We want a ready-to-fly toy quadcopter for the gift season that looks like a hoverbike, with a helmeted astronaut crouched on it. It sells to teenagers and parents who pass over plain drones, so the figure has to read from across the shop. It flies on our 2.4 GHz handset out to 100 m and sends a live 720p picture to a phone. Plan on 50,000 a year. I'd like the craft, with cell but without handset, to leave the factory for under 15 dollars.

It must fit the inside of our gift box, 240 x 310 x 145 mm, and weigh no more than 160 g ready to fly. It runs on the cell we already stock: 3.7 V, 650 mAh, 45 x 25 x 9 mm with its protection board, 17 g, on two leads. That cell charges outside the craft, so the owner must get it out by hand, without tools. I want 6 minutes in the air, with no more than 23 W drawn in the hover. It's for indoors and calm days, and it needn't stand water. People will fly it into walls, so the rotors must not reach the wall. It should also take a 50 mm drop onto a hard floor, rotors stopped, without breaking.

On our side we have a toolroom, moulding presses, pad printing and a hand assembly line. Around us are the usual toy-trade suppliers: board assembly, die casting, turned and headed parts, rubber, foam, stamping, springs, blow moulding, packaging, motors and cells. Send me a layout with your reasons, and be frank about where it's tight.

## Design

## What the brief asks of four rotors

I aim at 120 g and check at what the pieces really add up to, about 137 g. Each rotor then carries 0.137 x 9.81 / 4 = 0.34 N.

The cell gives 0.65 x 0.9 = 0.585 Ah if a tenth stays in it. Six minutes therefore allows 5.85 A for everything. That budget drives the layout more than the box does.

A 50 mm drop brings 0.137 x 9.81 x 0.05 = 0.067 J. Springy landing gear that gives 3 mm would peak at 2 x 1.34 x 53 / 3 = 47 N, or 12 N at each of four supports; stiffer gear sees more.

## Big slow rotors, and what they cost

| Choice | Taken | Rejected | Why it loses |
|---|---|---|---|
| Rotor drive | 92 mm propeller, geared 3.67 : 1 | the same propeller on the motor shaft | 3.5 mN m needs 3.5 / 0.655 + 0.18 = 5.5 A; the motor's peak is 2.9 A |
| Rotor size | 92 mm | half that, driven directly | lift power goes as 1 / diameter, so it doubles and the 6 minutes are gone |
| Motor | brushed, coreless | brushless | needs four three-phase controllers, against a 15 dollar aim |
| Guards | two rings in one moulding, used twice | one frame with four rings | needs a mould for 214 x 279 mm; the pair serves front and rear from one tool |
| Rider | hollow shells | solid | a solid helmet alone weighs 8.8 g (25.2 mm ball); the whole hollow rider weighs 17 g |

The rings are 107 mm across, on centres 107.4 mm apart across the craft and 172 mm along it. Larger rings would save some power, but I keep at least 12 mm at each side and end of the box for packing.

## One rotor's drive

The motor is 8.5 x 20 mm and stands shaft down, 11.2 mm inboard of the rotor shaft. A 12-tooth pinion drives a 44-tooth gear, module 0.4, in a cup under the propeller.

- **Needed:** 3.5 mN m at 7,600 rpm in the hover (estimate).
- **Given:** 0.655 mN m per ampere above 0.18 A, times 3.67, times 0.9 for the gears. That is 4.15 mN m at 2.1 A and 5.9 mN m at 2.9 A.
- **Bearings:** two MR52, 2 x 5 x 2.5 mm, one at each end of a 20 mm tube. Lift passes through the shaft and the gear's hub into the lower one.
- **Propeller seat:** a 3 mm hexagon takes the torque and an M1.6 screw holds the propeller on. Pips on blades and booms show which hand goes where.

The carrier that holds motor and bearings is glass-filled PP. It takes up no moisture, so its press seats keep their size. Crush ribs grip the motor and the bearings' outer rings, and two clips hook over the motor's rear rim.

## Holding a rotor out on a boom

Each ring has three spokes. The inboard one is the boom, a channel open below with 0.95 mm walls. It deepens from 5.4 mm at the cup to 10 mm at its root in the hull. The root sits on a post of the belly, with one screw of its own and one hull screw through it.

The boom is springy: I estimate 0.5 mm per newton at the cup, so the hover lifts it 0.17 mm. It rings near 50 Hz, which the rotors pass at 3,000 rpm on the way up to 7,600 rpm.

The rim's inner wall stands 3.5 mm outside the blade tips and its outside 7 mm beyond them, so a flat wall meets the ring first. A lip 3.5 mm high on the rim's crown weighs 3 g on all four rings. The outer wall is therefore 4.8 mm deep and not 7, which saves nearly as much; I estimate that the rim yields no sooner for it.

## Landing

Two skids, 78 mm over both, carry the craft on four bows. Rubber feet under the cups hang 9 mm above the floor and in a level landing touch only when the bows have given that much. The skids are PA6, which bends in a hard landing where ABS could crack.

## Hull, cell and camera

The belly is the base of the assembly. The cell lies low in a bay 26.4 mm wide, behind a hinged door. A springy latch on the door frees at about 3.5 N (estimate) by a finger tab. The plug lies behind the cell and comes out with it. Slots in the door and floor and windows in the bay let out heat.

The flight board stands on four bosses above the bay, with a bought Wi-Fi video board ahead of it. The camera hangs under the nose and looks 8° down. Both aerials are wires inside the hull, since ABS lets the radio through.

## Wires

Each motor's two leads run down the carrier, into the boom's channel, through two slit ribs and on to a keyed plug. That keeps them out of the propeller. Swapping the leads in the plug reverses one diagonal.

Each motor is held to 2.9 A, and to 2.1 A after 10 s. Lamps, video and logic can add 0.4 A, so at full duty the cell then gives 4 x 2.1 + 0.4 = 8.8 A. A limit of 2.2 A would make that 9.2 A, just over the cell plug's 9 A. A 12 A fuse guards the motors.

## Pieces at 50,000 a year

At this volume every plastic piece earns a mould. Most walls are 0.9 to 1 mm, to keep the mass down.

| Pieces | Material | Process and what it asks |
|---|---|---|
| Upper hull, belly, door, camera holder, handles | ABS | injection moulded; draft, side slides for the hinge holes |
| Ring guards (2) | ABS | injection moulded; all channels open downward |
| Rider: 2 torso shells, 8 limb shells, visor | ABS | injection moulded; limbs part on slanted planes |
| Skids | PA6 | injection moulded; open channels |
| Feet | NBR | pressed in a shut mould |
| Motor carriers | PP-GF30 | injection moulded; pins meet inside the bearing tube |
| Gears, pinions | acetal, PA6 | injection moulded; gear gated on its hub |
| Propellers, two hands | PP | injection moulded, two-plate |
| Rotor shafts | stainless 304 | headed from wire, knurled, tapped, ground; 200,000 a year favours heading over turning |
| Cell pad | foam | die-cut |
| Flight board | FR4 | four layers, placed and soldered |

Motors, bearings, cell, camera, video board, lamps, switch, connectors, hinge pins and 39 screws are bought.

## Putting it together and getting back in

1. Glue the limb halves, close the torso round the visor, and screw on the limbs.
2. Glue the handles into the upper hull, then screw the rider on from inside.
3. Build the four drives and screw them into the guards, over the feet.
4. Fit switch, lamps, camera and boards to the belly, then the guards, then the plugs.
5. Close the hull with four screws from below. Add pad, cell, door and skids, and the propellers last.

Each guard keeps its own screws, so it stays put when the hull is opened. A propeller comes off with one screw.

## Check against the brief

| Target | Verdict |
|---|---|
| 240 x 310 x 145 mm | met: 214 x 279 x 128 mm |
| 160 g | met on paper: about 137 g, though over my own 120 g aim |
| 6 minutes | missed by a little: 0.585 Ah / 6 A = 5.85 min; to be measured |
| 23 W in the hover | to be tested: 6 A x 3.7 V = 22 W on the estimate, a thin margin |
| Stock 3.7 V cell, out by hand | met: 46.2 x 26.4 x 10 mm of room for 45 x 25 x 9 mm and a soft pad; latch and plug work by finger |
| 100 m range | to be tested with your handset, whose protocol the board's radio must share |
| Live 720p picture | module rated 1280 x 720; link to be tested |
| Rotors clear of walls | met for a flat wall, by 7 mm; ring strength to be tested |
| 50 mm drop | probably missed as drawn: the bows may stay bent; to be tested |
| 50,000 a year | the processes suit it, but it isn't shown: cavities, press hours and assembly time are still to be reckoned |
| 15 dollars | not costed, which must be done before release; brushed motors, one guard tool for both ends and moulded gears serve it |
| Astronaut reads across the shop | not shown: he rises 67 mm above the saddle, but all except his black visor is as white as the hull; he needs printed colours, and a sample judged from that distance |

Where it is tight:

- **Flight time.** Hover power goes as mass to the power 1.5, so six minutes allow 137 x (5.85 / 6)^(2/3) = 134.7 g, with all that is added below. The rider must get lighter to pay for it, perhaps blow-moulded with thinner walls; what that saves has to be worked out.
- **Climb.** Full throttle lifts an estimated 1.6 times the weight on a fresh cell and 1.35 times at half charge. After 10 s the current limit leaves only 4.15 / 3.5 = 1.19 times. At full throttle the motors are near their greatest output, so another ratio adds little there. A higher one would raise the figure after 10 s, since torque at 2.1 A goes with the ratio; how far the cell's voltage allows that has to be worked out.
- **Drops.** A bow yields at about 12 N (estimate), which a level 50 mm drop reaches if the bows give only 3 mm. These short channels probably give less, so they may bend for good, and on one corner sooner. Each skid stands on a 0.9 mm edge, so it needs a flat flange along it, and under that a soft foam sole that brings the give to 6 mm, for a peak of 2 x 1.34 x 56 / 6 = 25 N, or 6 N a bow. Its thickness has to be worked out, and the drop tested on one corner too.
- **Rims.** The ABS yields at an estimated 6 to 9 N pressed down on the outer rim. The load of a tilted landing or a crash must be calculated; if it is higher, the outer spokes or the rim must be deepened.
- **Fingers.** The blades stand about 2 mm above the ring's crown, so the lip carries each rim 1 mm above them. The ring still keeps off walls, not hands from above. Box and leaflet therefore warn hands, hair and eyes off turning rotors, as is usual for toys with rings open above.
- **Open door.** It comes to rest against the camera's holder. Forced further, it bears an estimated 6 to 7 N at its tip. A hand can push harder, so I must still find what gives first and strengthen it.

Still open, as the model that follows has none of these changes yet:

- Flanges and soles on the skids hold up its release.
- The lighter rider does too. A shorter flight might not spare you that: 23 W allows 137 x (23 / 22.2)^(2/3) = 140 g, which leaves only 3 g for flanges, soles and any strengthening.
- The rider's colours and the open door's strengthening hold it up as well, and the cost and the rims' load are still to be worked out.

design.py (build123d, millimetres) builds the pieces and their assembly, and ends with product, the parts list, where each made piece names the folder of its shop programs. Its other words: bodies: what moves as one, the first standing still; joins: how the copies of a body hold; joints: a tree, each at 0 in the pose drawn; after: joints that move first; holds_by: the pair that keeps a setting, or hand, or load; lifted: off the floor for this move; stops: copies that meet at the end of a range; couples: gears, screws, belts and cables; cables: drawn only; order: each copy with the way it comes from, and how far; show: about six seconds of the product at work; limbs: a latch, tab or flap that bends as part of its piece; yearly: how many are made in a year; spec: the ratings, loads, sizes and flows of such a product; drives: what moves each axis; balances: it walks, flies, swims or balances. Part 1 of 3:

FILE: design.py
"""Hoverbike toy quadcopter with rider: four geared rotors in ring guards, on one lithium cell.

The craft faces -y; its left side is +x. It stands on its skids at z = 0.
"""
import functools
import math
from itertools import accumulate

from build123d import *


WALL = 0.9  # ABS walls
DRAFT = 1
BORE_DRAFT = 0.6
PLAY = 0.15  # a side, between moulded pieces
GRIP = 0.05  # interference of the gear on its knurl

# Screws for plastics: diameter, pilot hole, clearance hole, boss, pocket for the head
BIG_D, BIG_PILOT, BIG_CLEAR, BIG_BOSS, BIG_POCKET = 1.7, 1.3, 1.9, 3.6, 3.6
SMALL_D, SMALL_PILOT, SMALL_CLEAR, SMALL_BOSS = 1.4, 1.1, 1.6, 3.2
BIG_LENGTH, LIMB_SCREW_LENGTH, SMALL_LENGTH, GUARD_SCREW_LENGTH = 6, 10, 4, 6

# Ring guard: one moulding for the two rings of a pair. A pod's own frame has the rotor on the z axis and +x pointing away from the craft's middle.
RING_D, RING_W, RING_TOP, RING_H, RING_INNER_H = 107, 3.6, 52, 4.8, 3.6
RIM_LIP_TOP, RIM_LIP_W = 55.5, 0.6  # a thin lip on the rim's crown, higher than the blades
RING_R, RING_BOTTOM = RING_D / 2, RING_TOP - RING_H
TIE_W, TIE_L, TIE_TOP = 0.4, 14, 51  # where the two rims run together
ROTOR_X, ROTOR_Y = (RING_D + TIE_W) / 2, 86
SPOKE_W, SPOKE_H, SPOKE_TOP, SPOKE_ANGLE, SPOKE_DRAFT = 6.2, 2.8, 49.6, 60, 2
CUP_R, CUP_NOSE_R, CUP_BOTTOM, CUP_FLOOR, CUP_TOP = 10.7, 4.9, 16.5, 17.4, 23
CUP_DRAINS, CUP_DRAIN_D = [(-2.4, 6), (-2.4, -6), (-7.4, 3.4), (-7.4, -3.4), (-12, 0)], 4.4  # grit falls out here
KEY_ANGLES, KEY_W, KEY_H = (85, 118, -85, -118), 1.1, 2.4
# The inboard spoke is the rotor's boom: one deep channel from the cup to its root inside the hull. The cup gives 0.5 mm a newton, and rings at 50 Hz.
# Rows: radius, and half width toward the craft's side and toward its middle
BOOM_ROWS = [(12, 2.8, 2.8), (38, 3.1, 3.1), (54, 4.3, 5.8), (63, 4.3, 5.8), (71, 3.2, 2.9)]
BOOM_START, BOOM_FOOT, BOOM_KNEE, BOOM_KNEE_R, BOOM_WALL = 18.2, 17.6, 50, 12, 0.95
ROOT_TOP, ROOT_BOTTOM, ROOT_WEB, ROOT_TAPER_AT, ROOT_END, ROOT_END_H = 50, 40, 1.2, 58, 69.6, 3
ROOT_SCREW_AT, GUARD_SCREW_AT, ROOT_SOCKET_H = 61.5, 67, 1.4
LEAD_D, LEAD_PINCH, LEAD_SLOT_AT, LEAD_SLOT, KEEPERS, KEEPER_H = 0.9, 1.65, 21.4, (5.2, 3.2), (29, 38), 5.4
# Pips tell the hands apart: one on each clockwise blade and its boom, two on the anticlockwise ones
PIP_D, PIP_H, BOOM_PIPS_AT, BLADE_PIPS_FROM, PIPS = 0.7, 0.3, (32, 34.5), 13, {-1: 1, 1: 2}

# Gearing, 3.67 : 1
MODULE, PINION_TEETH, GEAR_TEETH, SHIFT, BACKLASH = 0.4, 12, 44, 0.3, 0.1
CENTRES = MODULE * (PINION_TEETH + GEAR_TEETH) / 2
RATIO = GEAR_TEETH / PINION_TEETH
GEAR_Z, GEAR_W, GEAR_RIM_R, GEAR_SPOKES, GEAR_SPOKE, GEAR_HUB_D = 19.5, 2.4, 7.2, 6, 1.2, 3.7
PINION_W, PINION_BORE = 3.8, 0.95

# Motor carrier. Glass-filled PP takes up no moisture, and the motor's heat opens its seats by 0.03 at most; crush ribs grip the motor and the bearings.
PLATE_T, TUBE_D, TUBE_TOP, TUBE_BORE, LAND_W = 0.8, 6.7, 43, 4.4, 1.4
SLEEVE_TOP, SLEEVE_WALL, SLEEVE_SEAT, VENT_W, VENT_FOOT = 40, 0.8, 8, 4.4, 31
CRUSH_ANGLES, CRUSH_W, SEAT_PLAY, MOTOR_GRIP, BEARING_GRIP = (0, 52, 128, 180, 232, 308), 0.5, 0.12, 0.1, 0.05
PLATE_WINDOWS, PLATE_WINDOW = (0, 54, -54, 108, -108), (6.7, 4.8)  # directions; radius and diameter
CLIP_W, CLIP_T, CLIP_BARB, CLIP_PLAY, CLIP_HEAD = 2.4, 0.8, 0.5, 0.2, 1.4
PLATE_TOP = CUP_TOP + PLATE_T
EARS = [(-9, 7.3), (-9, -7.3)]
PINION_HOLE = 6.4

# Coreless motor 8.5 x 20 and miniature ball bearing MR52ZZ
MOTOR_D, MOTOR_L, MOTOR_SHAFT_D, MOTOR_SHAFT_OUT, MOTOR_NOSE_D = 8.5, 20, 1, 5, 3
BEARING_BORE, BEARING_D, BEARING_W, BEARING_INNER_D, BALL_D = 2, 5, 2.5, 2.9, 0.8

SHAFT_D, STUB_D, STUB_END, END_PLAY = BEARING_BORE - 0.01, 1.8, 18.8, 0.2
COLLAR_D, COLLAR_H, HEX_AF, SHAFT_TOP = 2.8, 0.8, 3, 49
PROP_SCREW_D, PROP_SCREW_LENGTH, PROP_TAP_DEPTH, PROP_DRILL_D, PROP_DRILL_DEPTH = 1.6, 5, 4, 1.25, 4.8

# Propeller. Blade rows: radius, chord, pitch angle, leading edge ahead of the radius, thickness
HUB_D, HUB_BOTTOM, HUB_WAIST, HUB_TOP, HUB_SEAT = 6.4, 44, 52, 54.8, 50.8
BLADES, BLADE_TOP, BLADE_EDGE, CAMBER = 3, 54, 0.7, 0.05
BLADE_ROWS = [(2, 4.4, 28, 2, 1.4), (6, 8, 26, 3, 1.2), (13, 17, 22, 5, 0.9), (20, 17.5, 21, 5.5, 0.8), (33, 14.5, 18, 5.5, 0.75), (46, 11, 14, 5, 0.75)]

# Foot. Rows: height, radius of the middle, half length, half width
FOOT_ROWS = [(CUP_BOTTOM, 5.8, 4, 5.7), (14.2, 8.2, 3.7, 5.2), (12, 11.2, 2.9, 3.8), (10.3, 13.9, 1.7, 2), (9, 15.4, 0.7, 0.7)]
TENON_AT, TENON, TENON_BARB, TENON_HEAD = 5.8, (6, 3.2), 0.8, 1.3

# Hull. Outline of the left half at the lower rim: x, y, corner radius
HULL_BOTTOM, DECK_Z, HULL_EDGE_R, HULL_WALL = 34, 57, 1.5, 1
HULL_OUTLINE = [(0, -46.5, 3), (11, -42.5, 20), (22, -40, 30), (33, -35.5, 3), (33, -25.5, 3), (20, -22, 2), (20, 21, 12), (30.5, 37.5, 3), (21, 42.5, 30), (11, 46, 30), (0, 49, 10)]
DECK_LINE = [(-48, 53), (-32, DECK_Z), (22, DECK_Z), (51, 54.5)]
SADDLE_W, SADDLE_FRONT, SADDLE_BACK, SEAT_Z = 18, 0, 41, 61
TANK_W, TANK_FRONT, TANK_BACK, TANK_TOP = 13, -12, 4, 66.8
BAR_L, BAR_W, BAR_H = 31, 3.8, 1.3  # the raised bar between the handles' feet
SEAT_SCREWS, SEAT_HOLE_TOP = [(3, 31), (-3, 31)], SEAT_Z + 5.7

# Handles
HANDLE_X, HANDLE_Y, HANDLE_Z, HANDLE_D, HANDLE_BEND, HANDLE_REACH = 17.5, -30, 75, 3, 4, 11
HANDLE_PEG, HANDLE_FLAT, HANDLE_FLAT_H = 3.5, 0.7, 1.5

# Skids
SKID_X, SKID_Y, SKID_H, SKID_CORNER = 39, 43.5, 6.4, 5
BOW_W, BOW_DEPTH, KNEE_X, KNEE_Z, KNEE_R, BOW_BEND_R, SKID_EDGE_R = 7, 4.2, 36.5, 26, 5, 8, 1.6
BOW_RIB_W, BOW_RIB_FROM, BOW_RIB_TO = 2, 20.5, 33.5  # the rib along each bow's inner edge
SKID_SCREW_AT, SKID_SEAT_Z, PAD_START, SPIGOT_D, SPIGOT_H = (11, 38), 32.8, 18.5, 3.8, 0.6
SKID_SCREWS = [(a * SKID_SCREW_AT[0], b * SKID_SCREW_AT[1]) for a in (1, -1) for b in (1, -1)]

# Belly, cell bay and door
FLOOR_TOP, LIP_H, RIB_TOP, NOSE_RIB_TOP, CROSS_RIB_Y = HULL_BOTTOM + WALL, 1.2, 41, ROOT_BOTTOM - 0.5, 37.4
CELL_L, CELL_W, CELL_T, CELL_PLAY = 45, 25, 9, 1.2  # a 902543 pouch, 43 long, and 2 for its protection board
BAY_W, BAY_FRONT, BAY_BACK, BAY_TOP, CELL_STOP = 26.4, -26.6, 29, 44, (2.2, 1.1)
CELL_Y, BAY_STOP_Y = BAY_FRONT + (CELL_L + CELL_PLAY) / 2, BAY_FRONT + CELL_L + CELL_PLAY
BAY_WINDOWS = [(-25, -18.6, 38.5), (-4, 17.6, 36.4), (23, BAY_BACK + 2, RIB_TOP + 0.2)]  # from, to and sill
FLOOR_VENTS = [(23.5, -27.2, 6, 0), (-23.5, -27.2, 6, 0), (0, -30.4, 12, 0), (16.1, 2, 26, 90), (-16.1, -6, 12, 90)]  # x, y, length and turn
FLOOR_VENT_W = 2.2
GATE_FLAT_Y = 46.9
PAD_L, PAD_W, PAD_T, PAD_R, PAD_Y = 12, 20, 1.5, 2, -10.5  # soft polyurethane foam, squeezed by a third
POST_D, POST_SEAT = 5.4, 1.2
HINGE_Y, HINGE_Z, KNUCKLE_D, KNUCKLE_X, KNUCKLE_L, LUG_W = -28.6, 32.2, 3.4, 9, 4, 2.2
DOWEL_D, DOWEL_L, DOWEL_GRIP = 1.5, 6, 0.02
DOOR_W, DOOR_OPEN, DOOR_SLOTS, DOOR_SLOT, DOOR_SLOT_PITCH, DOOR_SLOT_Y = 29, 117.6, 6, (16, 3.6), 6, 2
DOOR_RIB_X, DOOR_RIB_T, DOOR_STOP_Y = 10, 1.45, -18.5
LATCH_W, LATCH_T, LATCH_TOP, LATCH_Y, LATCH_BARB, LATCH_TAB_Z, LATCH_TURN = 11, 1.5, 47, 34.8, 0.8, 28.8, 6.5  # 3.5 N on the tab free it
LAMPS = [(28.3, -30.5), (-28.3, -30.5), (5, 42.3), (-5, 42.3)]
LAMP_D, LAMP_SEAT_Z = 3, 36.8
SWITCH_X, SWITCH_Y, SWITCH_L, SWITCH_W, SWITCH_H, SWITCH_LEVER, SWITCH_TRAVEL = -16.5, 8, 8.6, 4.4, 4.5, (2, 1.5, 4), 2

# Camera: it hangs under the nose and looks a little down
CAMERA_FACE, CAMERA_Z, CAMERA_TILT, CAMERA_SIDE, CAMERA_L, LENS_D, LENS_L = -41.5, 27, 8, 8, 5, 6.4, 5.6
HOLDER_SCREWS, HOLDER_WALL, HOLDER_BOSS_H = [(6.1, -39.6), (-6.1, -39.6)], 1, 4.6
FLEX_END_W, FLEX_Y, FLEX_BEND_R = 12.5, -36.3, 2.2  # the standard stiff end of a 24-way flex at 0.5 pitch
FLEX_SLOT_Y, FLEX_SLOT = -35.1, (FLEX_END_W + 1, 3.2)

# Boards
BOARD_Z, BOARD_T, BOARD_W, BOARD_FRONT, BOARD_BACK, BOARD_R = 46.3, 0.8, 35.6, -19, 23.5, 1.5
BOARD_HOLES = [(x, y) for x in (15.3, -15.3) for y in (-16.5, 21)]
BOARD_TOP = BOARD_Z + BOARD_T
# Sockets on the flight board: x, y and turn
MOTOR_SOCKETS = {"front left": (15.3, -10.4, 90), "front right": (-15.3, -10.4, 90), "rear right": (-15.3, 14.8, -90), "rear left": (15.3, 14.8, -90)}
SIGNAL_SOCKETS = {"front lamps": (-7, -16.4, 0), "rear lamps": (-2.8, 21, 0), "switch": (-8.6, 21, 0)}
VIDEO_SOCKET, PIGTAIL_AT, AERIAL_AT = (6.5, -16.4, 0), (3, 19.3), (7.5, -7.5)
MOTOR_PITCH, SIGNAL_PITCH, CELL_PITCH, SOCKET_W, SOCKET_H, PLUG_H = 1.5, 1.25, 2, 3.2, 4.2, 5.4
# The cell's plug and the flying socket lie behind the cell, and come out of the bay with it
CELL_SOCKET_T, CELL_SOCKET_W, CELL_SOCKET_L, CELL_PLUG_IN, CELL_PLUG_GRIP, CONNECTOR_Y, CELL_LEAD_D = 3.6, 6, 7.5, 4, 6.5, 24.8, 1.4
VIDEO_W, VIDEO_FRONT, VIDEO_BACK = 22, -39.5, -21.5
VIDEO_HOLES = [(8.5, -30.5), (-8.5, -30.5)]

# Rider. A rung runs across a limb as seen from the side: y and z of one edge, y and z of the other, and the crown's height.
SHELL_WALL, LIMB_WALL, SHELL_DRAFT = WALL, 1, 3
TORSO = [(37, 58, 24, 58, 8.5), (41, 65, 20.5, 65, 10.2), (40, 73, 19, 71, 10.4), (37.6, 76.8, 17.4, 73.4, 10.3), (34.6, 78.8, 16.6, 74.8, 9.6), (33.6, 82.3, 13.2, 77.6, 11), (31, 85.5, 10.5, 80.5, 11.8),
         (25.5, 92, 3.5, 87, 13.6), (20, 99, -1, 93, 15), (13, 105.5, -4, 97, 14.6), (6.5, 109, -6, 100, 11.6), (1.5, 111, -7, 103, 7.5)]
TORSO_DOME, TORSO_FULL = 3.6, 2.4
HELMET_AT, HELMET_R, HELMET_CHIN, HELMET_NOD = (-11.4, 115), 12.6, 14.2, 5
VISOR_DOWN, VISOR_W, VISOR_CHIN_W, VISOR_H, VISOR_SUNK, VISOR_T, VISOR_FLANGE = 43, 16.5, 12.5, 8.5, 0.6, 1.3, 0.9
VISOR_APEX, VISOR_R = 11.6, 22  # it is flatter than the helmet, and lies back under the brow
SHOULDER, SHOULDER_X, HIP, HIP_X = (6, 99.8), 14.8, (34, 68.5), 10.5
WAIST_SCREW, WAIST_SEAT = (16, 81), 2
TORSO_PINS = [(-9, 121), (29, 78)]
PEG_D, PEG_H, PEG_POST_D = 1.3, 1.6, 3.4
ARM = [(11.9, 99.8, 0, 99.8, 4.6), (9.8, 93, -0.7, 92.6, 4), (8.3, 85.5, -1.6, 85.5, 3.9), (7.2, 78, -2.4, 81.5, 3.9), (4.8, 71.5, -3.3, 80.3, 4), (-2.5, 69.8, -5, 79.9, 4), (-11, 71.2, -12, 79.8, 3.9),
       (-19.6, 73.2, -19.4, 79.9, 3.8), (-22.2, 75.1, -21.8, 79.5, 3.1), (-26.5, 76.2, -26.5, 81, 4.4), (-30.5, 76.8, -31.8, 81.5, 4.9), (-32.6, 75.4, -36.4, 78, 4.7), (-33, 73.8, -37.3, 74.3, 4.2)]
ARM_DOMES, ARM_PLANE, ARM_PEGS = (6, 2), (27.9, 0.29, -0.1), [(1.5, 75), (-15, 76)]  # the plane: x = a + b y + c z
LEG = [(33.5, 60.5, 33.5, 76, 7.2), (21, 58.4, 17.5, 74.2, 8), (10.5, 57.1, 5.5, 69.6, 8), (5.4, 55.8, -4.5, 65, 7.7), (4.1, 54.7, -10, 60, 7.5), (4.2, 53.2, -10.2, 53.6, 7.2), (7.2, 48.6, -4.6, 46, 6.8), (11, 40.5, 2.4, 38.8, 5.8),
       (14, 33, 6.6, 33.6, 5), (17.6, 26.5, 7, 32.2, 5), (15.5, 23.4, 6.2, 31.4, 5.2), (7.5, 23.6, 4.4, 31, 5.4), (3, 23.8, 2.4, 30.9, 5.4), (0, 24, 0, 30.6, 5.3)]
LEG_DOMES, LEG_PLANE, LEG_PEGS, LEG_INNER_CROWN = (7.5, 5.5), (31.3, -0.23, -0.14), [(-3, 57.5), (11, 28)], 2.3


# ---------------------------------------------------------------- shared shapes

def slope(angle):
    return math.tan(math.radians(angle))


def post(d, root, tip, draft=DRAFT):
    """A round boss or core pin on the z axis, d across at its tip and widening to its root."""
    high = abs(tip - root)
    plane = Plane((0, 0, root), x_dir=(1, 0, 0), z_dir=(0, 0, tip - root))
    return Solid.make_cone(d / 2 + high * slope(draft), d / 2, high, plane) if draft else Solid.make_cylinder(d / 2, high, plane)


def prism(sketch, root, tip, draft=DRAFT):
    """The sketch, lying at height root, drawn up or down to tip while it narrows by the draft."""
    way = Vector(0, 0, abs(tip - root))
    solid = Solid.extrude_taper(sketch.face(), way, draft) if draft else Solid.extrude(sketch.face(), way)
    return Pos(0, 0, root) * (solid if tip > root else solid.mirror(Plane.XY))


def outline(*corners):
    """A sketch through corners (x, y) or (x, y, radius)."""
    with BuildSketch() as sketch:
        Polygon(*[c[:2] for c in corners], align=None)
        for x, y, radius in (c for c in corners if len(c) > 2):
            fillet(sketch.vertices().sort_by_distance((x, y))[0], radius)
    face = sketch.face()
    return Sketch([face if face.normal_at().Z > 0 else -face])


def oblong(x0, x1, y0, y1, radius=None):
    return outline(*[(x, y, radius) if radius else (x, y) for x, y in ((x0, y0), (x1, y0), (x1, y1), (x0, y1))])


def slab(x0, x1, y0, y1, z0, z1):
    return Solid.make_box(x1 - x0, y1 - y0, z1 - z0, Plane((x0, y0, z0)))


def across_y(sketch, y0, y1):
    """A sketch in x and z, extruded from y0 to y1."""
    return Plane.XZ * prism(sketch, -y1, -y0, 0)


def across_x(sketch, x0, x1, draft=0):
    """A sketch in y and z, extruded from x0 to x1."""
    return Plane.YZ * prism(sketch, x0, x1, draft)


def eased(rows, step, span):
    """Rows at even steps, on curves that pass through the given ones without overshooting; span gives the distance between two."""
    gaps = [span(a, b) for a, b in zip(rows, rows[1:])]
    rates = [[(v - u) / h for u, v in zip(a, b)] for a, b, h in zip(rows, rows[1:], gaps)]
    turns = [rates[0], *([2 * p * q / (p + q) if p * q > 0 else 0 for p, q in zip(a, b)] for a, b in zip(rates, rates[1:])), rates[-1]]
    marks, count, out = [0, *accumulate(gaps)], round(sum(gaps) / step), []
    for i in range(count + 1):
        s = marks[-1] * i / count
        k = min(sum(m <= s for m in marks) - 1, len(gaps) - 1)
        t, h = (s - marks[k]) / gaps[k], gaps[k]
        out.append([(1 + 2 * t) * (1 - t) ** 2 * a + t * (1 - t) ** 2 * h * p + t * t * (3 - 2 * t) * b + t * t * (t - 1) * h * q
                    for a, b, p, q in zip(rows[k], rows[k + 1], turns[k], turns[k + 1])])
    return out


# Each pod's place, and the way its propeller turns seen from above (1: anticlockwise)
PODS = {name: Location((sx * ROTOR_X, sy * ROTOR_Y, 0), math.degrees(math.atan2(sy * ROTOR_Y, sx * ROTOR_X)))
        for name, sx, sy in (("front left", 1, -1), ("front right", -1, -1), ("rear right", -1, 1), ("rear left", 1, 1))}
TURNS = {"front left": -1, "front right": 1, "rear right": -1, "rear left": 1}
HANDLES = [Location((way * HANDLE_X, HANDLE_Y, DECK_Z), turn) for way, turn in ((1, 0), (-1, 180))]
ROOT_SCREWS, GUARD_SCREWS = ([tuple((pod * Pos(-r, 0)).position)[:2] for pod in PODS.values()] for r in (ROOT_SCREW_AT, GUARD_SCREW_AT))
GUARDS = [Rot(0, 0, 180), Location()]  # the front pair and the rear pair


def at_left_pod(shape):
    """A shape in the pod's frame, at the rear left pod and mirrored to the rear right."""
    left = PODS["rear left"] * shape
    return [left, left.mirror(Plane.YZ)]


def at_all_pods(shape):
    return [guard * placed for guard in GUARDS for placed in at_left_pod(shape)]


# ---------------------------------------------------------------- ring guard

SPOKE_END = RING_R - RING_W + WALL / 2
POST_TOP = ROOT_TOP - ROOT_WEB


def egg(big, small, inset=0):
    """Outline round the rotor's axis and the motor's."""
    big, small = big - inset, small - inset
    lean = math.asin((big - small) / CENTRES)
    u, v = -math.sin(lean), math.cos(lean)
    with BuildSketch() as sketch:
        with BuildLine():
            gear_arc = ThreePointArc((big * u, -big * v), (big, 0), (big * u, big * v))
            nose_arc = ThreePointArc((small * u - CENTRES, small * v), (-small - CENTRES, 0), (small * u - CENTRES, -small * v))
            Line(gear_arc @ 1, nose_arc @ 0)
            Line(nose_arc @ 1, gear_arc @ 0)
        make_face()
    return sketch.sketch


def spoke_height(r, start):
    return CUP_TOP + (r - start) * (SPOKE_TOP - CUP_TOP) / (SPOKE_END - start)


def spoke_band(above, below, width, reach=SPOKE_END):
    """A sloping bar that lies between two depths under a spoke's upper face; it is width across at that face, and widens downward."""
    corners = ((above, -1), (above, 1), (below, 1), (below, -1))
    ends = [Wire.make_polygon([(r, way * (width / 2 + depth * slope(SPOKE_DRAFT)), spoke_height(r, CUP_R) - depth) for depth, way in corners]) for r in (CUP_R - 3.5, reach)]
    return Solid.make_loft(ends, ruled=True)


def spoke_web(start):
    """The wall of a spoke's upper face, measured upright."""
    return WALL * math.hypot(1, (SPOKE_TOP - CUP_TOP) / (SPOKE_END - start))


def boom_plan(inset, draft=BORE_DRAFT):
    """The boom from above, as a drafted body inset from its sides. It runs on past the root's open end."""
    def level(z):
        more = (ROOT_TOP - ROOT_BOTTOM) * slope(BORE_DRAFT) + (ROOT_BOTTOM - z) * slope(draft) - inset
        return Wire.make_polygon([*[(-r, middle + more, z) for r, _, middle in BOOM_ROWS], *[(-r, -side - more, z) for r, side, _ in BOOM_ROWS[::-1]]])
    return Solid.make_loft([level(CUP_BOTTOM), level(RING_TOP)], ruled=True)


def under_line(*corners):
    """All that lies under a line of radii and heights along the boom."""
    return across_y(outline((-corners[0][0], 0), *[(-r, *rest) for r, *rest in corners], (-corners[-1][0], 0)), -CUP_R, CUP_R)


def under_boom_top(depth, end=ROOT_END):
    """All that lies under the boom's upper face, or under that part of its web's thickness."""
    sloped, level = depth * spoke_web(BOOM_START), ROOT_TOP - depth * ROOT_WEB
    knee = BOOM_START + (level + sloped - CUP_TOP) * (SPOKE_END - BOOM_START) / (SPOKE_TOP - CUP_TOP)
    return under_line((CENTRES, CUP_TOP - sloped), (BOOM_START, CUP_TOP - sloped), (knee, level), (end, level))


def under_boom_edge():
    """All that lies under the lower edge of the boom's walls."""
    tip = ROOT_TOP - ROOT_END_H
    return under_line((CENTRES, BOOM_FOOT), (BOOM_START, BOOM_FOOT), (BOOM_KNEE, ROOT_BOTTOM, BOOM_KNEE_R), (ROOT_TAPER_AT, ROOT_BOTTOM), (ROOT_END, tip), (ROOT_END + 1, tip))


def lead_keeper(r):
    """A rib across the boom's channel, with a slit that pinches the motor's two leads."""
    top, half = spoke_height(r, BOOM_START), LEAD_PINCH / 2
    foot = top - KEEPER_H
    slit = outline((-half - 0.5, foot), (half + 0.5, foot), (half + 0.02, foot + 0.7), (half - 0.02, top), (0.02 - half, top), (-half - 0.02, foot + 0.7))
    rib = prism(oblong(-r - WALL / 2 - 0.05, WALL / 2 + 0.05 - r, -SPOKE_W, SPOKE_W), top, foot, BORE_DRAFT)
    return rib.cut(across_x(slit, -r - WALL, WALL - r))


def rim_section(inset, inner_foot, outer_foot):
    """Half-round crown on two splayed legs, in radius and height."""
    middle, crown_z = RING_R - RING_W / 2, RING_TOP - RING_W / 2
    half = lambda z: RING_W / 2 - inset - (z - RING_BOTTOM) * slope(DRAFT)
    with BuildSketch(Plane.XZ) as section:
        with BuildLine():
            crown = ThreePointArc((middle + half(crown_z), crown_z), (middle, RING_TOP - inset), (middle - half(crown_z), crown_z))
            Polyline(crown @ 1, (middle - half(inner_foot), inner_foot), (middle, inner_foot), (middle + 0.1, outer_foot), (middle + half(outer_foot), outer_foot), crown @ 0)
        make_face()
    return section.sketch


def key_slots():
    return [Rot(0, 0, angle) * slab(CUP_R - 2, CUP_R + 1, -KEY_W / 2 - 0.1, KEY_W / 2 + 0.1, CUP_TOP - KEY_H - 0.2, CUP_TOP) for angle in KEY_ANGLES]


def pip(at, normal):
    """A low cone on a sloping face."""
    return Plane(at, z_dir=normal) * post(PIP_D, -0.15, PIP_H, 46)


def rim_groove():
    return Solid.revolve(rim_section(WALL, RING_BOTTOM - 1, RING_BOTTOM - 2).face(), 360, Axis.Z)


def rim_lip():
    """A thin wall, rounded at its top, that stands on the rim's crown."""
    middle, foot, tip = RING_R - RING_W / 2, RING_TOP - 0.4, RIM_LIP_W / 2
    root = tip + (RIM_LIP_TOP - foot) * slope(DRAFT)
    return Solid.revolve((Plane.XZ * outline((middle - root, foot), (middle + root, foot), (middle + tip, RIM_LIP_TOP, 0.25), (middle - tip, RIM_LIP_TOP, 0.25))).face(), 360, Axis.Z)


def under_rim():
    inner, outer = RING_R - RING_W + 0.2, RING_R - 0.2
    return Solid.revolve((Plane.XZ * outline((inner + 0.3, CUP_TOP), (outer - 0.3, CUP_TOP), (outer, ROOT_TOP), (RING_R - RING_W / 2, RING_TOP - 0.2), (inner, ROOT_TOP))).face(), 360, Axis.Z)


def guard_ring():
    """One ring with its spokes, cup and boom, in the pod's frame."""
    inner_foot = RING_TOP - RING_INNER_H
    with BuildPart() as ring:
        # boom: a channel, open below, with two keepers for the leads
        add(boom_plan(0) & under_boom_top(0))
        add(under_boom_edge(), mode=Mode.SUBTRACT)
        add((boom_plan(BOOM_WALL) & under_boom_top(1, ROOT_END + 1)).cut(*map(lead_keeper, KEEPERS)), mode=Mode.SUBTRACT)
        with Locations((-LEAD_SLOT_AT, 0, 0)):
            add(prism(oblong(-LEAD_SLOT[0] / 2, LEAD_SLOT[0] / 2, -LEAD_SLOT[1] / 2, LEAD_SLOT[1] / 2, 1), CUP_TOP - 2, ROOT_TOP - 10, 0), mode=Mode.SUBTRACT)
        # its root: a socket that pilots it on the belly's post, and holes for two screws
        with Locations((-ROOT_SCREW_AT, 0, 0)):
            add(post(POST_D + 0.25 + 2 * WALL, POST_TOP, POST_TOP - ROOT_SOCKET_H))
            add(post(POST_D + 0.2, POST_TOP - ROOT_SOCKET_H, POST_TOP), mode=Mode.SUBTRACT)
        for r, clear in ((ROOT_SCREW_AT, BIG_CLEAR), (GUARD_SCREW_AT, SMALL_CLEAR)):
            with Locations((-r, 0, ROOT_TOP)):
                Hole(clear / 2, 2 * ROOT_WEB)
        # rim: an inverted J. The boom's walls cross its groove, and there their draft runs the other way.
        crossing = boom_plan(0, -BORE_DRAFT).cut(boom_plan(BOOM_WALL), under_boom_edge())
        revolve(rim_section(0, inner_foot, RING_BOTTOM), Axis.Z)
        add(crossing & under_rim())
        add(rim_groove().cut(crossing), mode=Mode.SUBTRACT)
        add(rim_lip())
        # outer spokes: channels, open below, whose ribs carry on across the rim's groove
        with Locations(Rot(0, 0, SPOKE_ANGLE), Rot(0, 0, -SPOKE_ANGLE)):
            add(spoke_band(0, SPOKE_H, SPOKE_W).cut(spoke_band(spoke_web(CUP_R), SPOKE_H + 1, SPOKE_W - 2 * WALL)))
            rib = outline((SPOKE_END - 0.3, SPOKE_TOP - SPOKE_H), (RING_R - WALL / 2, SPOKE_TOP - SPOKE_H), (RING_R - WALL / 2 - 0.2, ROOT_TOP + 0.7),
                          (RING_R - RING_W / 2, RING_TOP - WALL / 2), (SPOKE_END + 0.2, ROOT_TOP + 0.7), (SPOKE_END - 0.3, inner_foot + 0.3))
            add([across_y(rib, y, y + WALL) for y in (SPOKE_W / 2 - WALL, -SPOKE_W / 2)])
        # gear cup, with the carrier's bosses and key slots, and the foot's mortise
        add(prism(egg(CUP_R, CUP_NOSE_R), CUP_TOP, CUP_BOTTOM))
        with Locations(*EARS):
            add(post(SMALL_BOSS - 0.2, CUP_TOP, CUP_BOTTOM))
        add(prism(egg(CUP_R, CUP_NOSE_R, WALL), CUP_TOP, CUP_FLOOR).cut(*[Pos(x, y) * post(SMALL_BOSS - 0.2, CUP_FLOOR, CUP_TOP) for x, y in EARS]), mode=Mode.SUBTRACT)
        with Locations(*EARS):
            add(post(SMALL_PILOT - 0.08, CUP_TOP, CUP_FLOOR, BORE_DRAFT), mode=Mode.SUBTRACT)
        add(key_slots(), mode=Mode.SUBTRACT)
        with Locations(*CUP_DRAINS):
            add(post(CUP_DRAIN_D, CUP_FLOOR, CUP_BOTTOM, 0), mode=Mode.SUBTRACT)
        add(prism(tenon_outline(0), CUP_BOTTOM, CUP_FLOOR, 0), mode=Mode.SUBTRACT)
    return ring.part


def make_ring_guard():
    """The rear pair, where it lies in the craft; turned round, it is the front pair."""
    with BuildPart() as guard:
        add(at_left_pod(guard_ring()))
        tie = prism(oblong(-RING_W / 2, RING_W / 2, ROTOR_Y - TIE_L / 2, ROTOR_Y + TIE_L / 2), RING_BOTTOM, TIE_TOP)
        add(tie.cut(*at_left_pod(post(RING_D - WALL - 0.2, RING_BOTTOM, RING_TOP))))
        for name in ("rear left", "rear right"):
            with Locations(PODS[name]):
                add([pip((-r, 0, spoke_height(r, BOOM_START)), (SPOKE_TOP - CUP_TOP, 0, SPOKE_END - BOOM_START)) for r in BOOM_PIPS_AT[:PIPS[TURNS[name]]]])
    return guard.part


def tenon_outline(more):
    length, width = TENON[0] / 2 + more, TENON[1] / 2 + more
    return oblong(TENON_AT - width, TENON_AT + width, -length, length, 0.8 + more)


def make_foot():
    with BuildPart() as foot:
        for z, r, half_length, half_width in FOOT_ROWS:
            with BuildSketch(Plane.XY.offset(z)):
                with Locations((r, 0)):
                    Ellipse(half_width, half_length, rotation=90)
        loft()
        # a barbed tenon buttons it into the cup's floor, to which its flat top is glued
        add(prism(tenon_outline(0), CUP_BOTTOM, CUP_FLOOR, 0))
        add(prism(tenon_outline(TENON_BARB), CUP_FLOOR, CUP_FLOOR + TENON_HEAD, 40))
    return foot.part


# ---------------------------------------------------------------- drive of one rotor

CLIP_Y, CLIP_Z = MOTOR_D / 2 + 0.15, PLATE_TOP + MOTOR_L + CLIP_PLAY
CLIP_FOOT_Y = CLIP_Y + (CLIP_Z - CUP_TOP) * slope(BORE_DRAFT)


def motor_clip():
    """A springy finger whose barb hooks over the motor's rear rim."""
    tip, top, back = MOTOR_D / 2 - CLIP_BARB, CLIP_Z + CLIP_HEAD, CLIP_Y + CLIP_T
    profile = outline((CLIP_Y, VENT_FOOT), (back + 0.15, VENT_FOOT), (back, top), (CLIP_Y + 0.1, top), (tip + 0.02, CLIP_Z + 0.4), (tip, CLIP_Z), (CLIP_Y, CLIP_Z))
    return across_x(profile, -CLIP_W, CLIP_W) & prism(oblong(-CLIP_W / 2, CLIP_W / 2, 0, MOTOR_D), VENT_FOOT, top, BORE_DRAFT)


def clip_channels():
    """The grooves that run up from the plate to the underside of each barb."""
    half = CLIP_W / 2 + 0.2
    return [Pos(-CENTRES, 0) * Rot(0, 0, turn) * prism(oblong(-half, half, MOTOR_D / 4, CLIP_FOOT_Y), CUP_TOP, CLIP_Z, BORE_DRAFT) for turn in (0, 180)]


def crush_ribs(d, floor, mouth):
    """Six ribs up a bore, whose crests lie on the diameter d, with a lead-in at the mouth."""
    lead_in = mouth + math.copysign(0.5, floor - mouth)
    ribs = [Rot(0, 0, angle) * slab(d / 2 - 0.2, d / 2 + 0.6, -CRUSH_W / 2, CRUSH_W / 2, *sorted((floor, mouth))) for angle in CRUSH_ANGLES]
    return [rib.cut(post(d, mouth, floor, 0), post(d, mouth, lead_in, 25)) for rib in ribs]


def make_motor_carrier():
    bore = MOTOR_D + SEAT_PLAY
    sleeve_d = bore + 2 * (SLEEVE_TOP - PLATE_TOP) * slope(BORE_DRAFT) + 2 * SLEEVE_WALL
    groove = (LEAD_PINCH - (SLEEVE_TOP - VENT_FOOT) * slope(BORE_DRAFT) * 2) / 2
    with BuildPart() as carrier:
        # lid of the gear cup, clocked by four keys
        add(prism(egg(CUP_R, sleeve_d / 2 + 0.3), CUP_TOP, PLATE_TOP, 2))
        with Locations(*EARS):
            add(post(SMALL_BOSS + 0.4, CUP_TOP, PLATE_TOP, 2))
        with Locations(*[Rot(0, 0, angle) for angle in KEY_ANGLES]):
            add(slab(CUP_R - 1.1, CUP_R - 0.1, -KEY_W / 2, KEY_W / 2, CUP_TOP - KEY_H, CUP_TOP))
        with Locations(*[Rot(0, 0, angle) * Pos(PLATE_WINDOW[0], 0) for angle in PLATE_WINDOWS]):
            add(post(PLATE_WINDOW[1], PLATE_TOP, CUP_TOP, 3), mode=Mode.SUBTRACT)
        # bearing tube and motor sleeve, tied by a web
        add(post(TUBE_D, PLATE_TOP, TUBE_TOP, BORE_DRAFT))
        with Locations((-CENTRES, 0)):
            add(post(sleeve_d, PLATE_TOP, SLEEVE_TOP, BORE_DRAFT))
            add(prism(oblong(-VENT_W / 2, VENT_W / 2, -CLIP_FOOT_Y - CLIP_T - 0.05, CLIP_FOOT_Y + CLIP_T + 0.05), PLATE_TOP, VENT_FOOT, BORE_DRAFT))
        add(prism(oblong(-CENTRES + MOTOR_D / 2, -TUBE_BORE / 2, -0.6, 0.6), PLATE_TOP, SLEEVE_TOP - 1, BORE_DRAFT))
        # two ribs down the sleeve pinch the motor's leads and keep them out of the propeller
        for way in (1, -1):
            add(prism(oblong(PLAY - BOOM_START, -CENTRES - MOTOR_D / 2, *sorted((way * groove, way * (groove + SLEEVE_WALL + 0.4)))), CUP_TOP, SLEEVE_TOP - 0.5, BORE_DRAFT))
        # a bearing seat at each end of the tube, with three lands for a shoulder
        middle = (CUP_TOP + TUBE_TOP) / 2
        for end, way in ((CUP_TOP, 1), (TUBE_TOP, -1)):
            shoulder = end + way * BEARING_W
            lands = [Rot(0, 0, angle) * slab(0, TUBE_D, -LAND_W / 2, LAND_W / 2, *sorted((shoulder, middle))) for angle in (60, 180, 300)]
            add([post(TUBE_BORE - 0.1, end, middle, BORE_DRAFT), post(BEARING_D - 0.1, shoulder, middle, BORE_DRAFT).cut(*lands)], mode=Mode.SUBTRACT)
            add(post(BEARING_D + SEAT_PLAY / 2, end, shoulder, BORE_DRAFT).cut(*crush_ribs(BEARING_D - BEARING_GRIP, shoulder, end)), mode=Mode.SUBTRACT)
        # motor pocket: ribs that grip the can on its ledge, a drafted bore that steadies it, and two cooling slots
        with Locations((-CENTRES, 0)):
            add(post(bore, SLEEVE_TOP, PLATE_TOP, BORE_DRAFT).cut(*crush_ribs(MOTOR_D - MOTOR_GRIP, PLATE_TOP, PLATE_TOP + SLEEVE_SEAT)), mode=Mode.SUBTRACT)
            add(post(PINION_HOLE, PLATE_TOP, CUP_TOP, 3), mode=Mode.SUBTRACT)
            add(prism(oblong(-VENT_W / 2, VENT_W / 2, -MOTOR_D, MOTOR_D), SLEEVE_TOP, VENT_FOOT), mode=Mode.SUBTRACT)
        # a clip stands in each slot
        with Locations(*[Location((-CENTRES, 0, 0), turn) for turn in (0, 180)]):
            add(motor_clip())
        add(clip_channels(), mode=Mode.SUBTRACT)
        with Locations(*EARS):
            add(post(SMALL_CLEAR, PLATE_TOP, CUP_TOP, 3), mode=Mode.SUBTRACT)
    return carrier.part


def spur_outline(teeth, shift, phase):
    """Involute teeth of 20 degrees; the first is centred on the angle phase."""
    pressure = math.radians(20)
    pitch_r = MODULE * teeth / 2
    base_r, tip_r, root_r = pitch_r * math.cos(pressure), pitch_r + MODULE * (1 + shift), pitch_r - MODULE * (1.25 - shift)
    involute = lambda r: math.tan(a := math.acos(min(base_r / r, 1))) - a
    thick = MODULE * (math.pi / 2 + 2 * shift * math.tan(pressure)) - BACKLASH / 2
    half = lambda r: thick / (2 * pitch_r) + involute(pitch_r) - involute(r)
    at = lambda r, a: (r * math.cos(a), r * math.sin(a))
    radii = (root_r, (max(root_r, base_r) + tip_r) / 2, tip_r)
    with BuildSketch() as sketch:
        with BuildLine():
            for k in range(teeth):
                a, step = math.radians(phase) + 2 * math.pi * k / teeth, 2 * math.pi / teeth
                rising = ThreePointArc(*[at(r, a - half(r)) for r in radii])
                falling = ThreePointArc(*[at(r, a + half(r)) for r in radii[::-1]])
                Line(rising @ 1, falling @ 0)
                Line(falling @ 1, at(root_r, a + step - half(root_r)))
        make_face()
    return sketch.sketch


def make_spur_gear():
    hub_top = CUP_TOP - END_PLAY
    with BuildPart() as gear:
        add(prism(spur_outline(GEAR_TEETH, -SHIFT, 180 + 180 / GEAR_TEETH), GEAR_Z, GEAR_Z + GEAR_W, 0))
        add(post(2 * GEAR_RIM_R, GEAR_Z, GEAR_Z + GEAR_W, 0), mode=Mode.SUBTRACT)
        with Locations((0, 0, GEAR_Z + GEAR_W / 2)):
            with PolarLocations(GEAR_RIM_R / 2 + 0.3, GEAR_SPOKES):
                Box(GEAR_RIM_R, GEAR_SPOKE, GEAR_SPOKE)
        for end in (STUB_END, hub_top):
            add(post(GEAR_HUB_D, (STUB_END + hub_top) / 2, end))
        add(post(STUB_D - GRIP, STUB_END, hub_top, 0), mode=Mode.SUBTRACT)
        add(post(STUB_D - GRIP, hub_top, hub_top - 0.3, 20), mode=Mode.SUBTRACT)
    return gear.part


def make_pinion():
    with BuildPart() as pinion:
        add(prism(spur_outline(PINION_TEETH, SHIFT, 0), 0, PINION_W, 0))
        add(post(PINION_BORE, 0, PINION_W, 0), mode=Mode.SUBTRACT)
        add(post(PINION_BORE, PINION_W, PINION_W - 0.3, 30), mode=Mode.SUBTRACT)
    return pinion.part


def make_rotor_shaft():
    with BuildPart() as shaft:
        with BuildSketch(Plane.XZ):
            Polygon((0, STUB_END), (STUB_D / 2 - 0.15, STUB_END), (STUB_D / 2, STUB_END + 0.3), (STUB_D / 2, CUP_TOP - END_PLAY), (SHAFT_D / 2, CUP_TOP + 0.1), (SHAFT_D / 2, TUBE_TOP),
                    (COLLAR_D / 2, TUBE_TOP), (COLLAR_D / 2, TUBE_TOP + COLLAR_H), (0, TUBE_TOP + COLLAR_H), align=None)
        revolve(axis=Axis.Z)
        # hexagon that drives the propeller, tapped for its screw
        with BuildSketch(Plane.XY.offset(TUBE_TOP + COLLAR_H)):
            RegularPolygon(HEX_AF / 2, 6, major_radius=False)
        extrude(amount=SHAFT_TOP - TUBE_TOP - COLLAR_H)
        with Locations((0, 0, SHAFT_TOP)):
            Hole(PROP_SCREW_D / 2, PROP_TAP_DEPTH)
            Hole(PROP_DRILL_D / 2, PROP_DRILL_DEPTH)
        with Locations((0, 0, SHAFT_TOP - PROP_DRILL_DEPTH)):  # the drill's point
            Cone(0, PROP_DRILL_D / 2, 0.3 * PROP_DRILL_D, align=(Align.CENTER, Align.CENTER, Align.MAX), mode=Mode.SUBTRACT)
    return shaft.part


def blade_lines():
    """Leading edge, middle of the camber line and trailing edge of each section, with its thickness."""
    for r, chord, pitch, ahead, thick in eased(BLADE_ROWS, 2.5, lambda a, b: b[0] - a[0]):
        nose = Vector(r, ahead, BLADE_TOP)
        tail = nose - Vector(0, math.cos(math.radians(pitch)), math.sin(math.radians(pitch))) * chord
        yield nose, (nose + tail) / 2 + Vector(0, 0, CAMBER * chord), tail, thick


def blade():
    """Its leading edge is half round"""
    sections = []
    for nose, middle, tail, thick in blade_lines():
        edge, belly, front = Vector(0, 0, BLADE_EDGE / 2), Vector(0, 0, thick / 2), nose - Vector(0, BLADE_EDGE / 2, 0)
        sections.append(Wire([Edge.make_three_point_arc(front + edge, middle + belly, tail + edge), Edge.make_line(tail + edge, tail - edge),
                              Edge.make_three_point_arc(tail - edge, middle - belly, front - edge), Edge.make_three_point_arc(front - edge, nose, front + edge)]))
    return Solid.make_loft(sections)


def blade_pips(count):
    sections = [section for section in blade_lines() if section[0].X > BLADE_PIPS_FROM]
    return [pip(middle + Vector(0, 0, thick / 2), Vector(1, 0, 0).cross(nose - tail)) for nose, middle, tail, thick in sections[:count]]


def anticlockwise_propeller(pips):
    with BuildPart() as propeller:
        add(post(HUB_D - 2 * (HUB_WAIST - HUB_BOTTOM) * slope(DRAFT), HUB_WAIST, HUB_BOTTOM))
        add(post(HUB_D - 2 * (HUB_TOP - HUB_WAIST) * slope(DRAFT), HUB_WAIST, HUB_TOP))
        with PolarLocations(0, BLADES):
            add(blade().fuse(*blade_pips(pips)))
        # hexagon socket below, screw pocket above
        with BuildSketch(mode=Mode.PRIVATE) as socket:
            RegularPolygon(HEX_AF / 2 + 0.1, 6, major_radius=False)
        add(prism(socket.sketch, HUB_BOTTOM, SHAFT_TOP, BORE_DRAFT), mode=Mode.SUBTRACT)
        add(post(BIG_POCKET, HUB_TOP + 1, HUB_SEAT), mode=Mode.SUBTRACT)
        add(post(PROP_SCREW_D + 0.2, HUB_SEAT, SHAFT_TOP, 0), mode=Mode.SUBTRACT)
    return propeller.part


def make_propeller_ccw():
    return anticlockwise_propeller(PIPS[1])


def make_propeller_cw():
    with BuildPart() as propeller:
        add(mirror(anticlockwise_propeller(PIPS[-1]), Plane.XZ, mode=Mode.PRIVATE))
    return propeller.part


# ---------------------------------------------------------------- hull

def hull_outline(inset=0):
    right = [(-x, y, r) for x, y, r in HULL_OUTLINE[-2:0:-1]]
    with BuildSketch() as sketch:
        add(outline(*HULL_OUTLINE, *right))
        if inset:
            offset(amount=-inset)
    return sketch.sketch


@functools.cache
def hull_body(inset):
    """The hull with saddle, tank and bar as one solid, inset from its outside."""
    with BuildPart() as hull:
        add(prism(hull_outline(inset), HULL_BOTTOM, DECK_Z + 1))
        with BuildSketch(mode=Mode.PRIVATE) as deck:
            nose, brow, back, tail = DECK_LINE
            add(outline((nose[0], 0), (tail[0], 0), tail, (*back, 40), (*brow, 6), nose))
            if inset:
                offset(amount=-WALL)  # the deck is a little thinner than the sides
        add(across_x(deck.sketch, -RING_R, RING_R), mode=Mode.INTERSECT)
        fillet(hull.edges().filter_by_position(Axis.Z, ROOT_TOP, SEAT_Z).filter_by(Axis.X, reverse=True), HULL_EDGE_R - inset)
        base = DECK_Z - 4
        for width, front, back, top, lean, radius, corner in ((SADDLE_W, SADDLE_FRONT, SADDLE_BACK, SEAT_Z, 8, 1.5, 5), (TANK_W, TANK_FRONT, TANK_BACK, TANK_TOP, 12, 1.6, 5),
                                                              (BAR_L, HANDLE_Y - BAR_W / 2, HANDLE_Y + BAR_W / 2, DECK_Z + BAR_H, 8, 1.2, 1.7)):
            levels = [(z, inset * math.hypot(1, slope(lean)) + (z - DECK_Z) * slope(lean)) for z in (base, top - inset)]
            hump = Solid.make_loft([Pos(0, 0, z) * oblong(less - width / 2, width / 2 - less, front + less, back - less, corner - less).wire() for z, less in levels], ruled=True)
            add(hump.fillet(radius - inset, hump.edges().group_by(Axis.Z)[-1]))
    return hull.part


def root_notch(play):
    """Where a boom's root passes the hull's wall; it widens downward."""
    _, side, middle = BOOM_ROWS[2]
    foot = play + (ROOT_TOP - HULL_BOTTOM) * slope(DRAFT)
    return across_x(outline((-side - foot, HULL_BOTTOM), (middle + foot, HULL_BOTTOM), (middle + play, ROOT_TOP), (-side - play, ROOT_TOP)), -RING_R - 5.5, 1.5 - RING_R)


def hull_room():
    """The inside, less the bosses for the four hull screws and the sockets of the handles."""
    with BuildPart() as room:
        add(hull_body(HULL_WALL))
        for x, y in ROOT_SCREWS:
            add((Pos(x, y) * post(BIG_BOSS, SEAT_Z, ROOT_TOP)).cut(Pos(x, y) * post(BIG_PILOT, ROOT_TOP, ROOT_TOP + 4.5, 0)), mode=Mode.SUBTRACT)
        with Locations((HANDLE_X, HANDLE_Y), (-HANDLE_X, HANDLE_Y)):
            add(post(HANDLE_D + 0.2 + 2 * WALL, SEAT_Z, DECK_Z - HANDLE_PEG - HULL_WALL), mode=Mode.SUBTRACT)
    return room.part


def hull_openings():
    """Notches for the booms' roots, and holes for the rider's screws."""
    return [*at_all_pods(root_notch(PLAY)), *[Pos(x, y) * post(BIG_CLEAR, DECK_Z, SEAT_Z + 1, 0) for x, y in SEAT_SCREWS]]


def handle_flat(play):
    """What is left off the end of a handle's peg to clock it."""
    return slab(-HANDLE_D, HANDLE_FLAT - HANDLE_D / 2 - play, -HANDLE_D, HANDLE_D, -HANDLE_PEG, HANDLE_FLAT_H - HANDLE_PEG - play)


def handle_sockets():
    return [place * post(HANDLE_D + 0.2, 1, -HANDLE_PEG, BORE_DRAFT).cut(handle_flat(0.1)) for place in HANDLES]


def make_upper_hull():
    with BuildPart() as hull:
        add(hull_body(0))
        add(hull_room(), mode=Mode.SUBTRACT)
        add(hull_openings() + handle_sockets(), mode=Mode.SUBTRACT)
    return hull.part


def make_handle():
    """An upright with its grip bent inward; the origin lies on the deck."""
    high = HANDLE_Z - DECK_Z
    with BuildPart() as handle:
        with BuildLine(Plane.XZ) as path:
            FilletPolyline((0, -HANDLE_PEG), (0, high), (-HANDLE_REACH, high), radius=HANDLE_BEND)
        with BuildSketch(Plane.XY.offset(-HANDLE_PEG)):
            Circle(HANDLE_D / 2)
        sweep(path=path.line)
        fillet(handle.faces().sort_by(Axis.X)[0].edges(), 0.8)
        chamfer(handle.faces().sort_by(Axis.Z)[0].edges(), 0.3)
        add(handle_flat(0), mode=Mode.SUBTRACT)
    return handle.part


# ---------------------------------------------------------------- skid

# Each bow lies against the belly from its screw out to PAD_START, under the belly's ribs; in a hard landing the bow gives first.
PAD_END, CHANNEL_END = (SKID_SCREW_AT[0] + way * (BIG_POCKET / 2 + 1) for way in (-1, 1))


def bow_profile(inset):
    """All that lies under the bow's upper face, seen from the front and inset from that face."""
    lean = math.atan2(SKID_X - KNEE_X, KNEE_Z)
    with BuildSketch() as profile:
        add(outline((-10, -10), (SKID_X + 10 * math.tan(lean), -10), (KNEE_X, KNEE_Z, KNEE_R), (PAD_START, HULL_BOTTOM, 4), (-10, HULL_BOTTOM)))
        if inset:
            offset(amount=-inset)
    return profile.sketch


def bow_plan(inset, end=PAD_END):
    """The rear bow from above, as a drafted body: it runs in from the rail and then toward the middle."""
    half, pad_y = BOW_W / 2 - inset, SKID_SCREW_AT[1]
    line = [(end, pad_y), (PAD_START, pad_y, BOW_BEND_R), (KNEE_X - 5, SKID_Y, BOW_BEND_R), (SKID_X + 3, SKID_Y)]
    return prism(outline(*[(x, y - half, *r) for x, y, *r in line], *[(x, y + half, *r) for x, y, *r in line[::-1]]), 0, HULL_BOTTOM + 1, BORE_DRAFT)


def rail_plan(inset):
    return slab(KNEE_X - 5, SKID_X + 2, -SKID_Y, SKID_Y, 0, SKID_H - inset)


def bow_rib_plans():
    """The rib beside each bow from above, tapering into the bow's inner wall at both ends."""
    wall = lambda x: SKID_SCREW_AT[1] - BOW_W / 2 + min((x - PAD_START) / (KNEE_X - 5 - PAD_START), 1) * (SKID_Y - SKID_SCREW_AT[1])
    edge = [(BOW_RIB_FROM, 0.5), (BOW_RIB_FROM + 1.5, -BOW_RIB_W), (BOW_RIB_TO - 2.5, -BOW_RIB_W), (BOW_RIB_TO, 0.5), (BOW_RIB_TO - 2.5, 0.6)]
    rib = prism(outline(*[(x, wall(x) + out) for x, out in edge]), 0, HULL_BOTTOM, 0)
    return [rib, rib.mirror(Plane.XZ)]


def under_bow(inset):
    return across_y(bow_profile(inset), -2 * SKID_Y, 2 * SKID_Y)


def runner_ends():
    """The outline from the side, with the rail's ends turned up."""
    end = SKID_Y + BOW_W / 2 + 0.3
    return across_x(outline((-end, 0, SKID_CORNER), (end, 0, SKID_CORNER), (end, DECK_Z), (-end, DECK_Z)), -SKID_X, 2 * SKID_X)

def skid_body(inset, end=PAD_END):
    """The rail and both bows as one solid, inset from the outside, with the edges of its outer face rounded."""
    profile, radius = under_bow(inset), SKID_EDGE_R - inset
    bow, rail = bow_plan(inset, end) & profile, rail_plan(inset) & profile
    bow = bow.fillet(radius, [edge for edge in bow.edges() if abs((edge % 0.5).Y) < 0.9 and profile.shell().distance_to(edge @ 0.5) < 0.01])
    rail = rail.fillet(radius, rail.edges().group_by(Axis.Z)[-1].sort_by(Axis.X)[-1:])
    return rail.fuse(bow, bow.mirror(Plane.XZ))


def make_skid():
    with BuildPart() as skid:
        add(skid_body(0))
        add([plan & under_bow(BOW_DEPTH - WALL) for plan in bow_rib_plans()])
        add(under_bow(BOW_DEPTH), mode=Mode.SUBTRACT)
        add(skid_body(WALL, CHANNEL_END), mode=Mode.SUBTRACT)  # channels, open toward the middle
        add(runner_ends(), mode=Mode.INTERSECT)
        # each bow ends in a spigot, bored for its screw
        with Locations(*SKID_SCREWS[:2]):
            add(post(SPIGOT_D - 0.3, HULL_BOTTOM, HULL_BOTTOM + SPIGOT_H - PLAY, 10))
            add(post(BIG_POCKET, HULL_BOTTOM - BOW_DEPTH - 1, SKID_SEAT_Z), mode=Mode.SUBTRACT)
            add(post(BIG_CLEAR, HULL_BOTTOM + SPIGOT_H, SKID_SEAT_Z, 0), mode=Mode.SUBTRACT)
    return skid.part


# ---------------------------------------------------------------- belly, cell door and camera holder

LUG_X = KNUCKLE_X + KNUCKLE_L / 2 + PLAY
LATCH_FOOT, LATCH_GAP = BAY_BACK - 0.2, 1.1
LATCH_ROOT = (LATCH_FOOT + 0.4 + LATCH_GAP + 1.5 * LATCH_T, LATCH_TOP - LATCH_T)
CAMERA = Location((0, CAMERA_FACE, CAMERA_Z), (CAMERA_TILT, 0, 0))


def floor_outline(inset):
    """Inside the hull's rim; a flat at the tail leaves room for the stub of the gate."""
    return hull_outline(HULL_WALL + PLAY + inset) & oblong(-RING_R, RING_R, -RING_R, GATE_FLAT_Y - inset)


def bay_outline(more):
    return oblong(-BAY_W / 2 - more, BAY_W / 2 + more, BAY_FRONT - more, BAY_BACK + more, 0.5 + more)


def bay_windows():
    return [prism(oblong(-BAY_W / 2 - 2, BAY_W / 2 + 2, front, back), BAY_TOP + WALL, sill, 3) for front, back, sill in BAY_WINDOWS]


def hinge_pin(d, x0, x1):
    return Plane.YZ * Pos(HINGE_Y, HINGE_Z) * post(d, x0, x1, 0)


def latch_window():
    return prism(oblong(-LATCH_W / 2 - 0.6, LATCH_W / 2 + 0.6, BAY_BACK - 1, LATCH_Y), HULL_BOTTOM, BOARD_Z)


def latch_width():
    up, down = (prism(oblong(-LATCH_W / 2, LATCH_W / 2, 0, 2 * LATCH_Y), HULL_BOTTOM - WALL, end) for end in (LATCH_TOP + 1, LATCH_TAB_Z))
    return up.fuse(down)


def floor_rib(a, b, top=RIB_TOP):
    """A rib that stands on the floor from a to b."""
    run, half = Vector(*b) - Vector(*a), WALL / 2 + 0.02 + (top - HULL_BOTTOM) * slope(BORE_DRAFT)
    return Location((*a, 0), math.degrees(math.atan2(run.Y, run.X))) * prism(oblong(0, run.length, -half, half), HULL_BOTTOM, top, BORE_DRAFT)


def floor_ribs():
    """At each end a frame: across between the skids' bosses, on to the hull screws' posts and the guard's bosses, and into the bay's walls."""
    ribs = [floor_rib((-SKID_SCREW_AT[0], y), (SKID_SCREW_AT[0], y)) for y in (CROSS_RIB_Y, -CROSS_RIB_Y)]
    ribs += [floor_rib((x, BAY_FRONT), (x, CAMERA_FACE - 0.5), NOSE_RIB_TOP) for x, _ in VIDEO_HOLES]  # beside the camera's holder
    for (x, y), boss in zip(ROOT_SCREWS, GUARD_SCREWS):
        skid = (math.copysign(SKID_SCREW_AT[0], x), math.copysign(SKID_SCREW_AT[1], y))
        bay = (math.copysign(BAY_W / 2, x), BAY_FRONT + 1 if y < 0 else BAY_BACK - 3)
        heel = [(math.copysign(PAD_START, x), skid[1] + math.copysign(1, y) * step) for step in (-2.7, 2)]  # where the bow pushes
        ribs += [floor_rib(skid, (x, y)), floor_rib((x, y), boss, POST_TOP - ROOT_SOCKET_H - 0.4), floor_rib(boss, bay), floor_rib(*heel, ROOT_BOTTOM - 1.5)]
    return ribs


def nose_wall():
    """Round the nose the lip is as high as the ribs beside the camera's holder, which the open door levers against it."""
    between_ribs = prism(oblong(VIDEO_HOLES[1][0], VIDEO_HOLES[0][0], -RING_R, -CROSS_RIB_Y), HULL_BOTTOM, NOSE_RIB_TOP)
    room = prism(floor_outline(WALL + 0.1), NOSE_RIB_TOP, FLOOR_TOP)
    return (prism(floor_outline(0), HULL_BOTTOM, NOSE_RIB_TOP) & between_ribs).cut(room.fillet(WALL / 2, room.edges().group_by(Axis.Z)[0]))
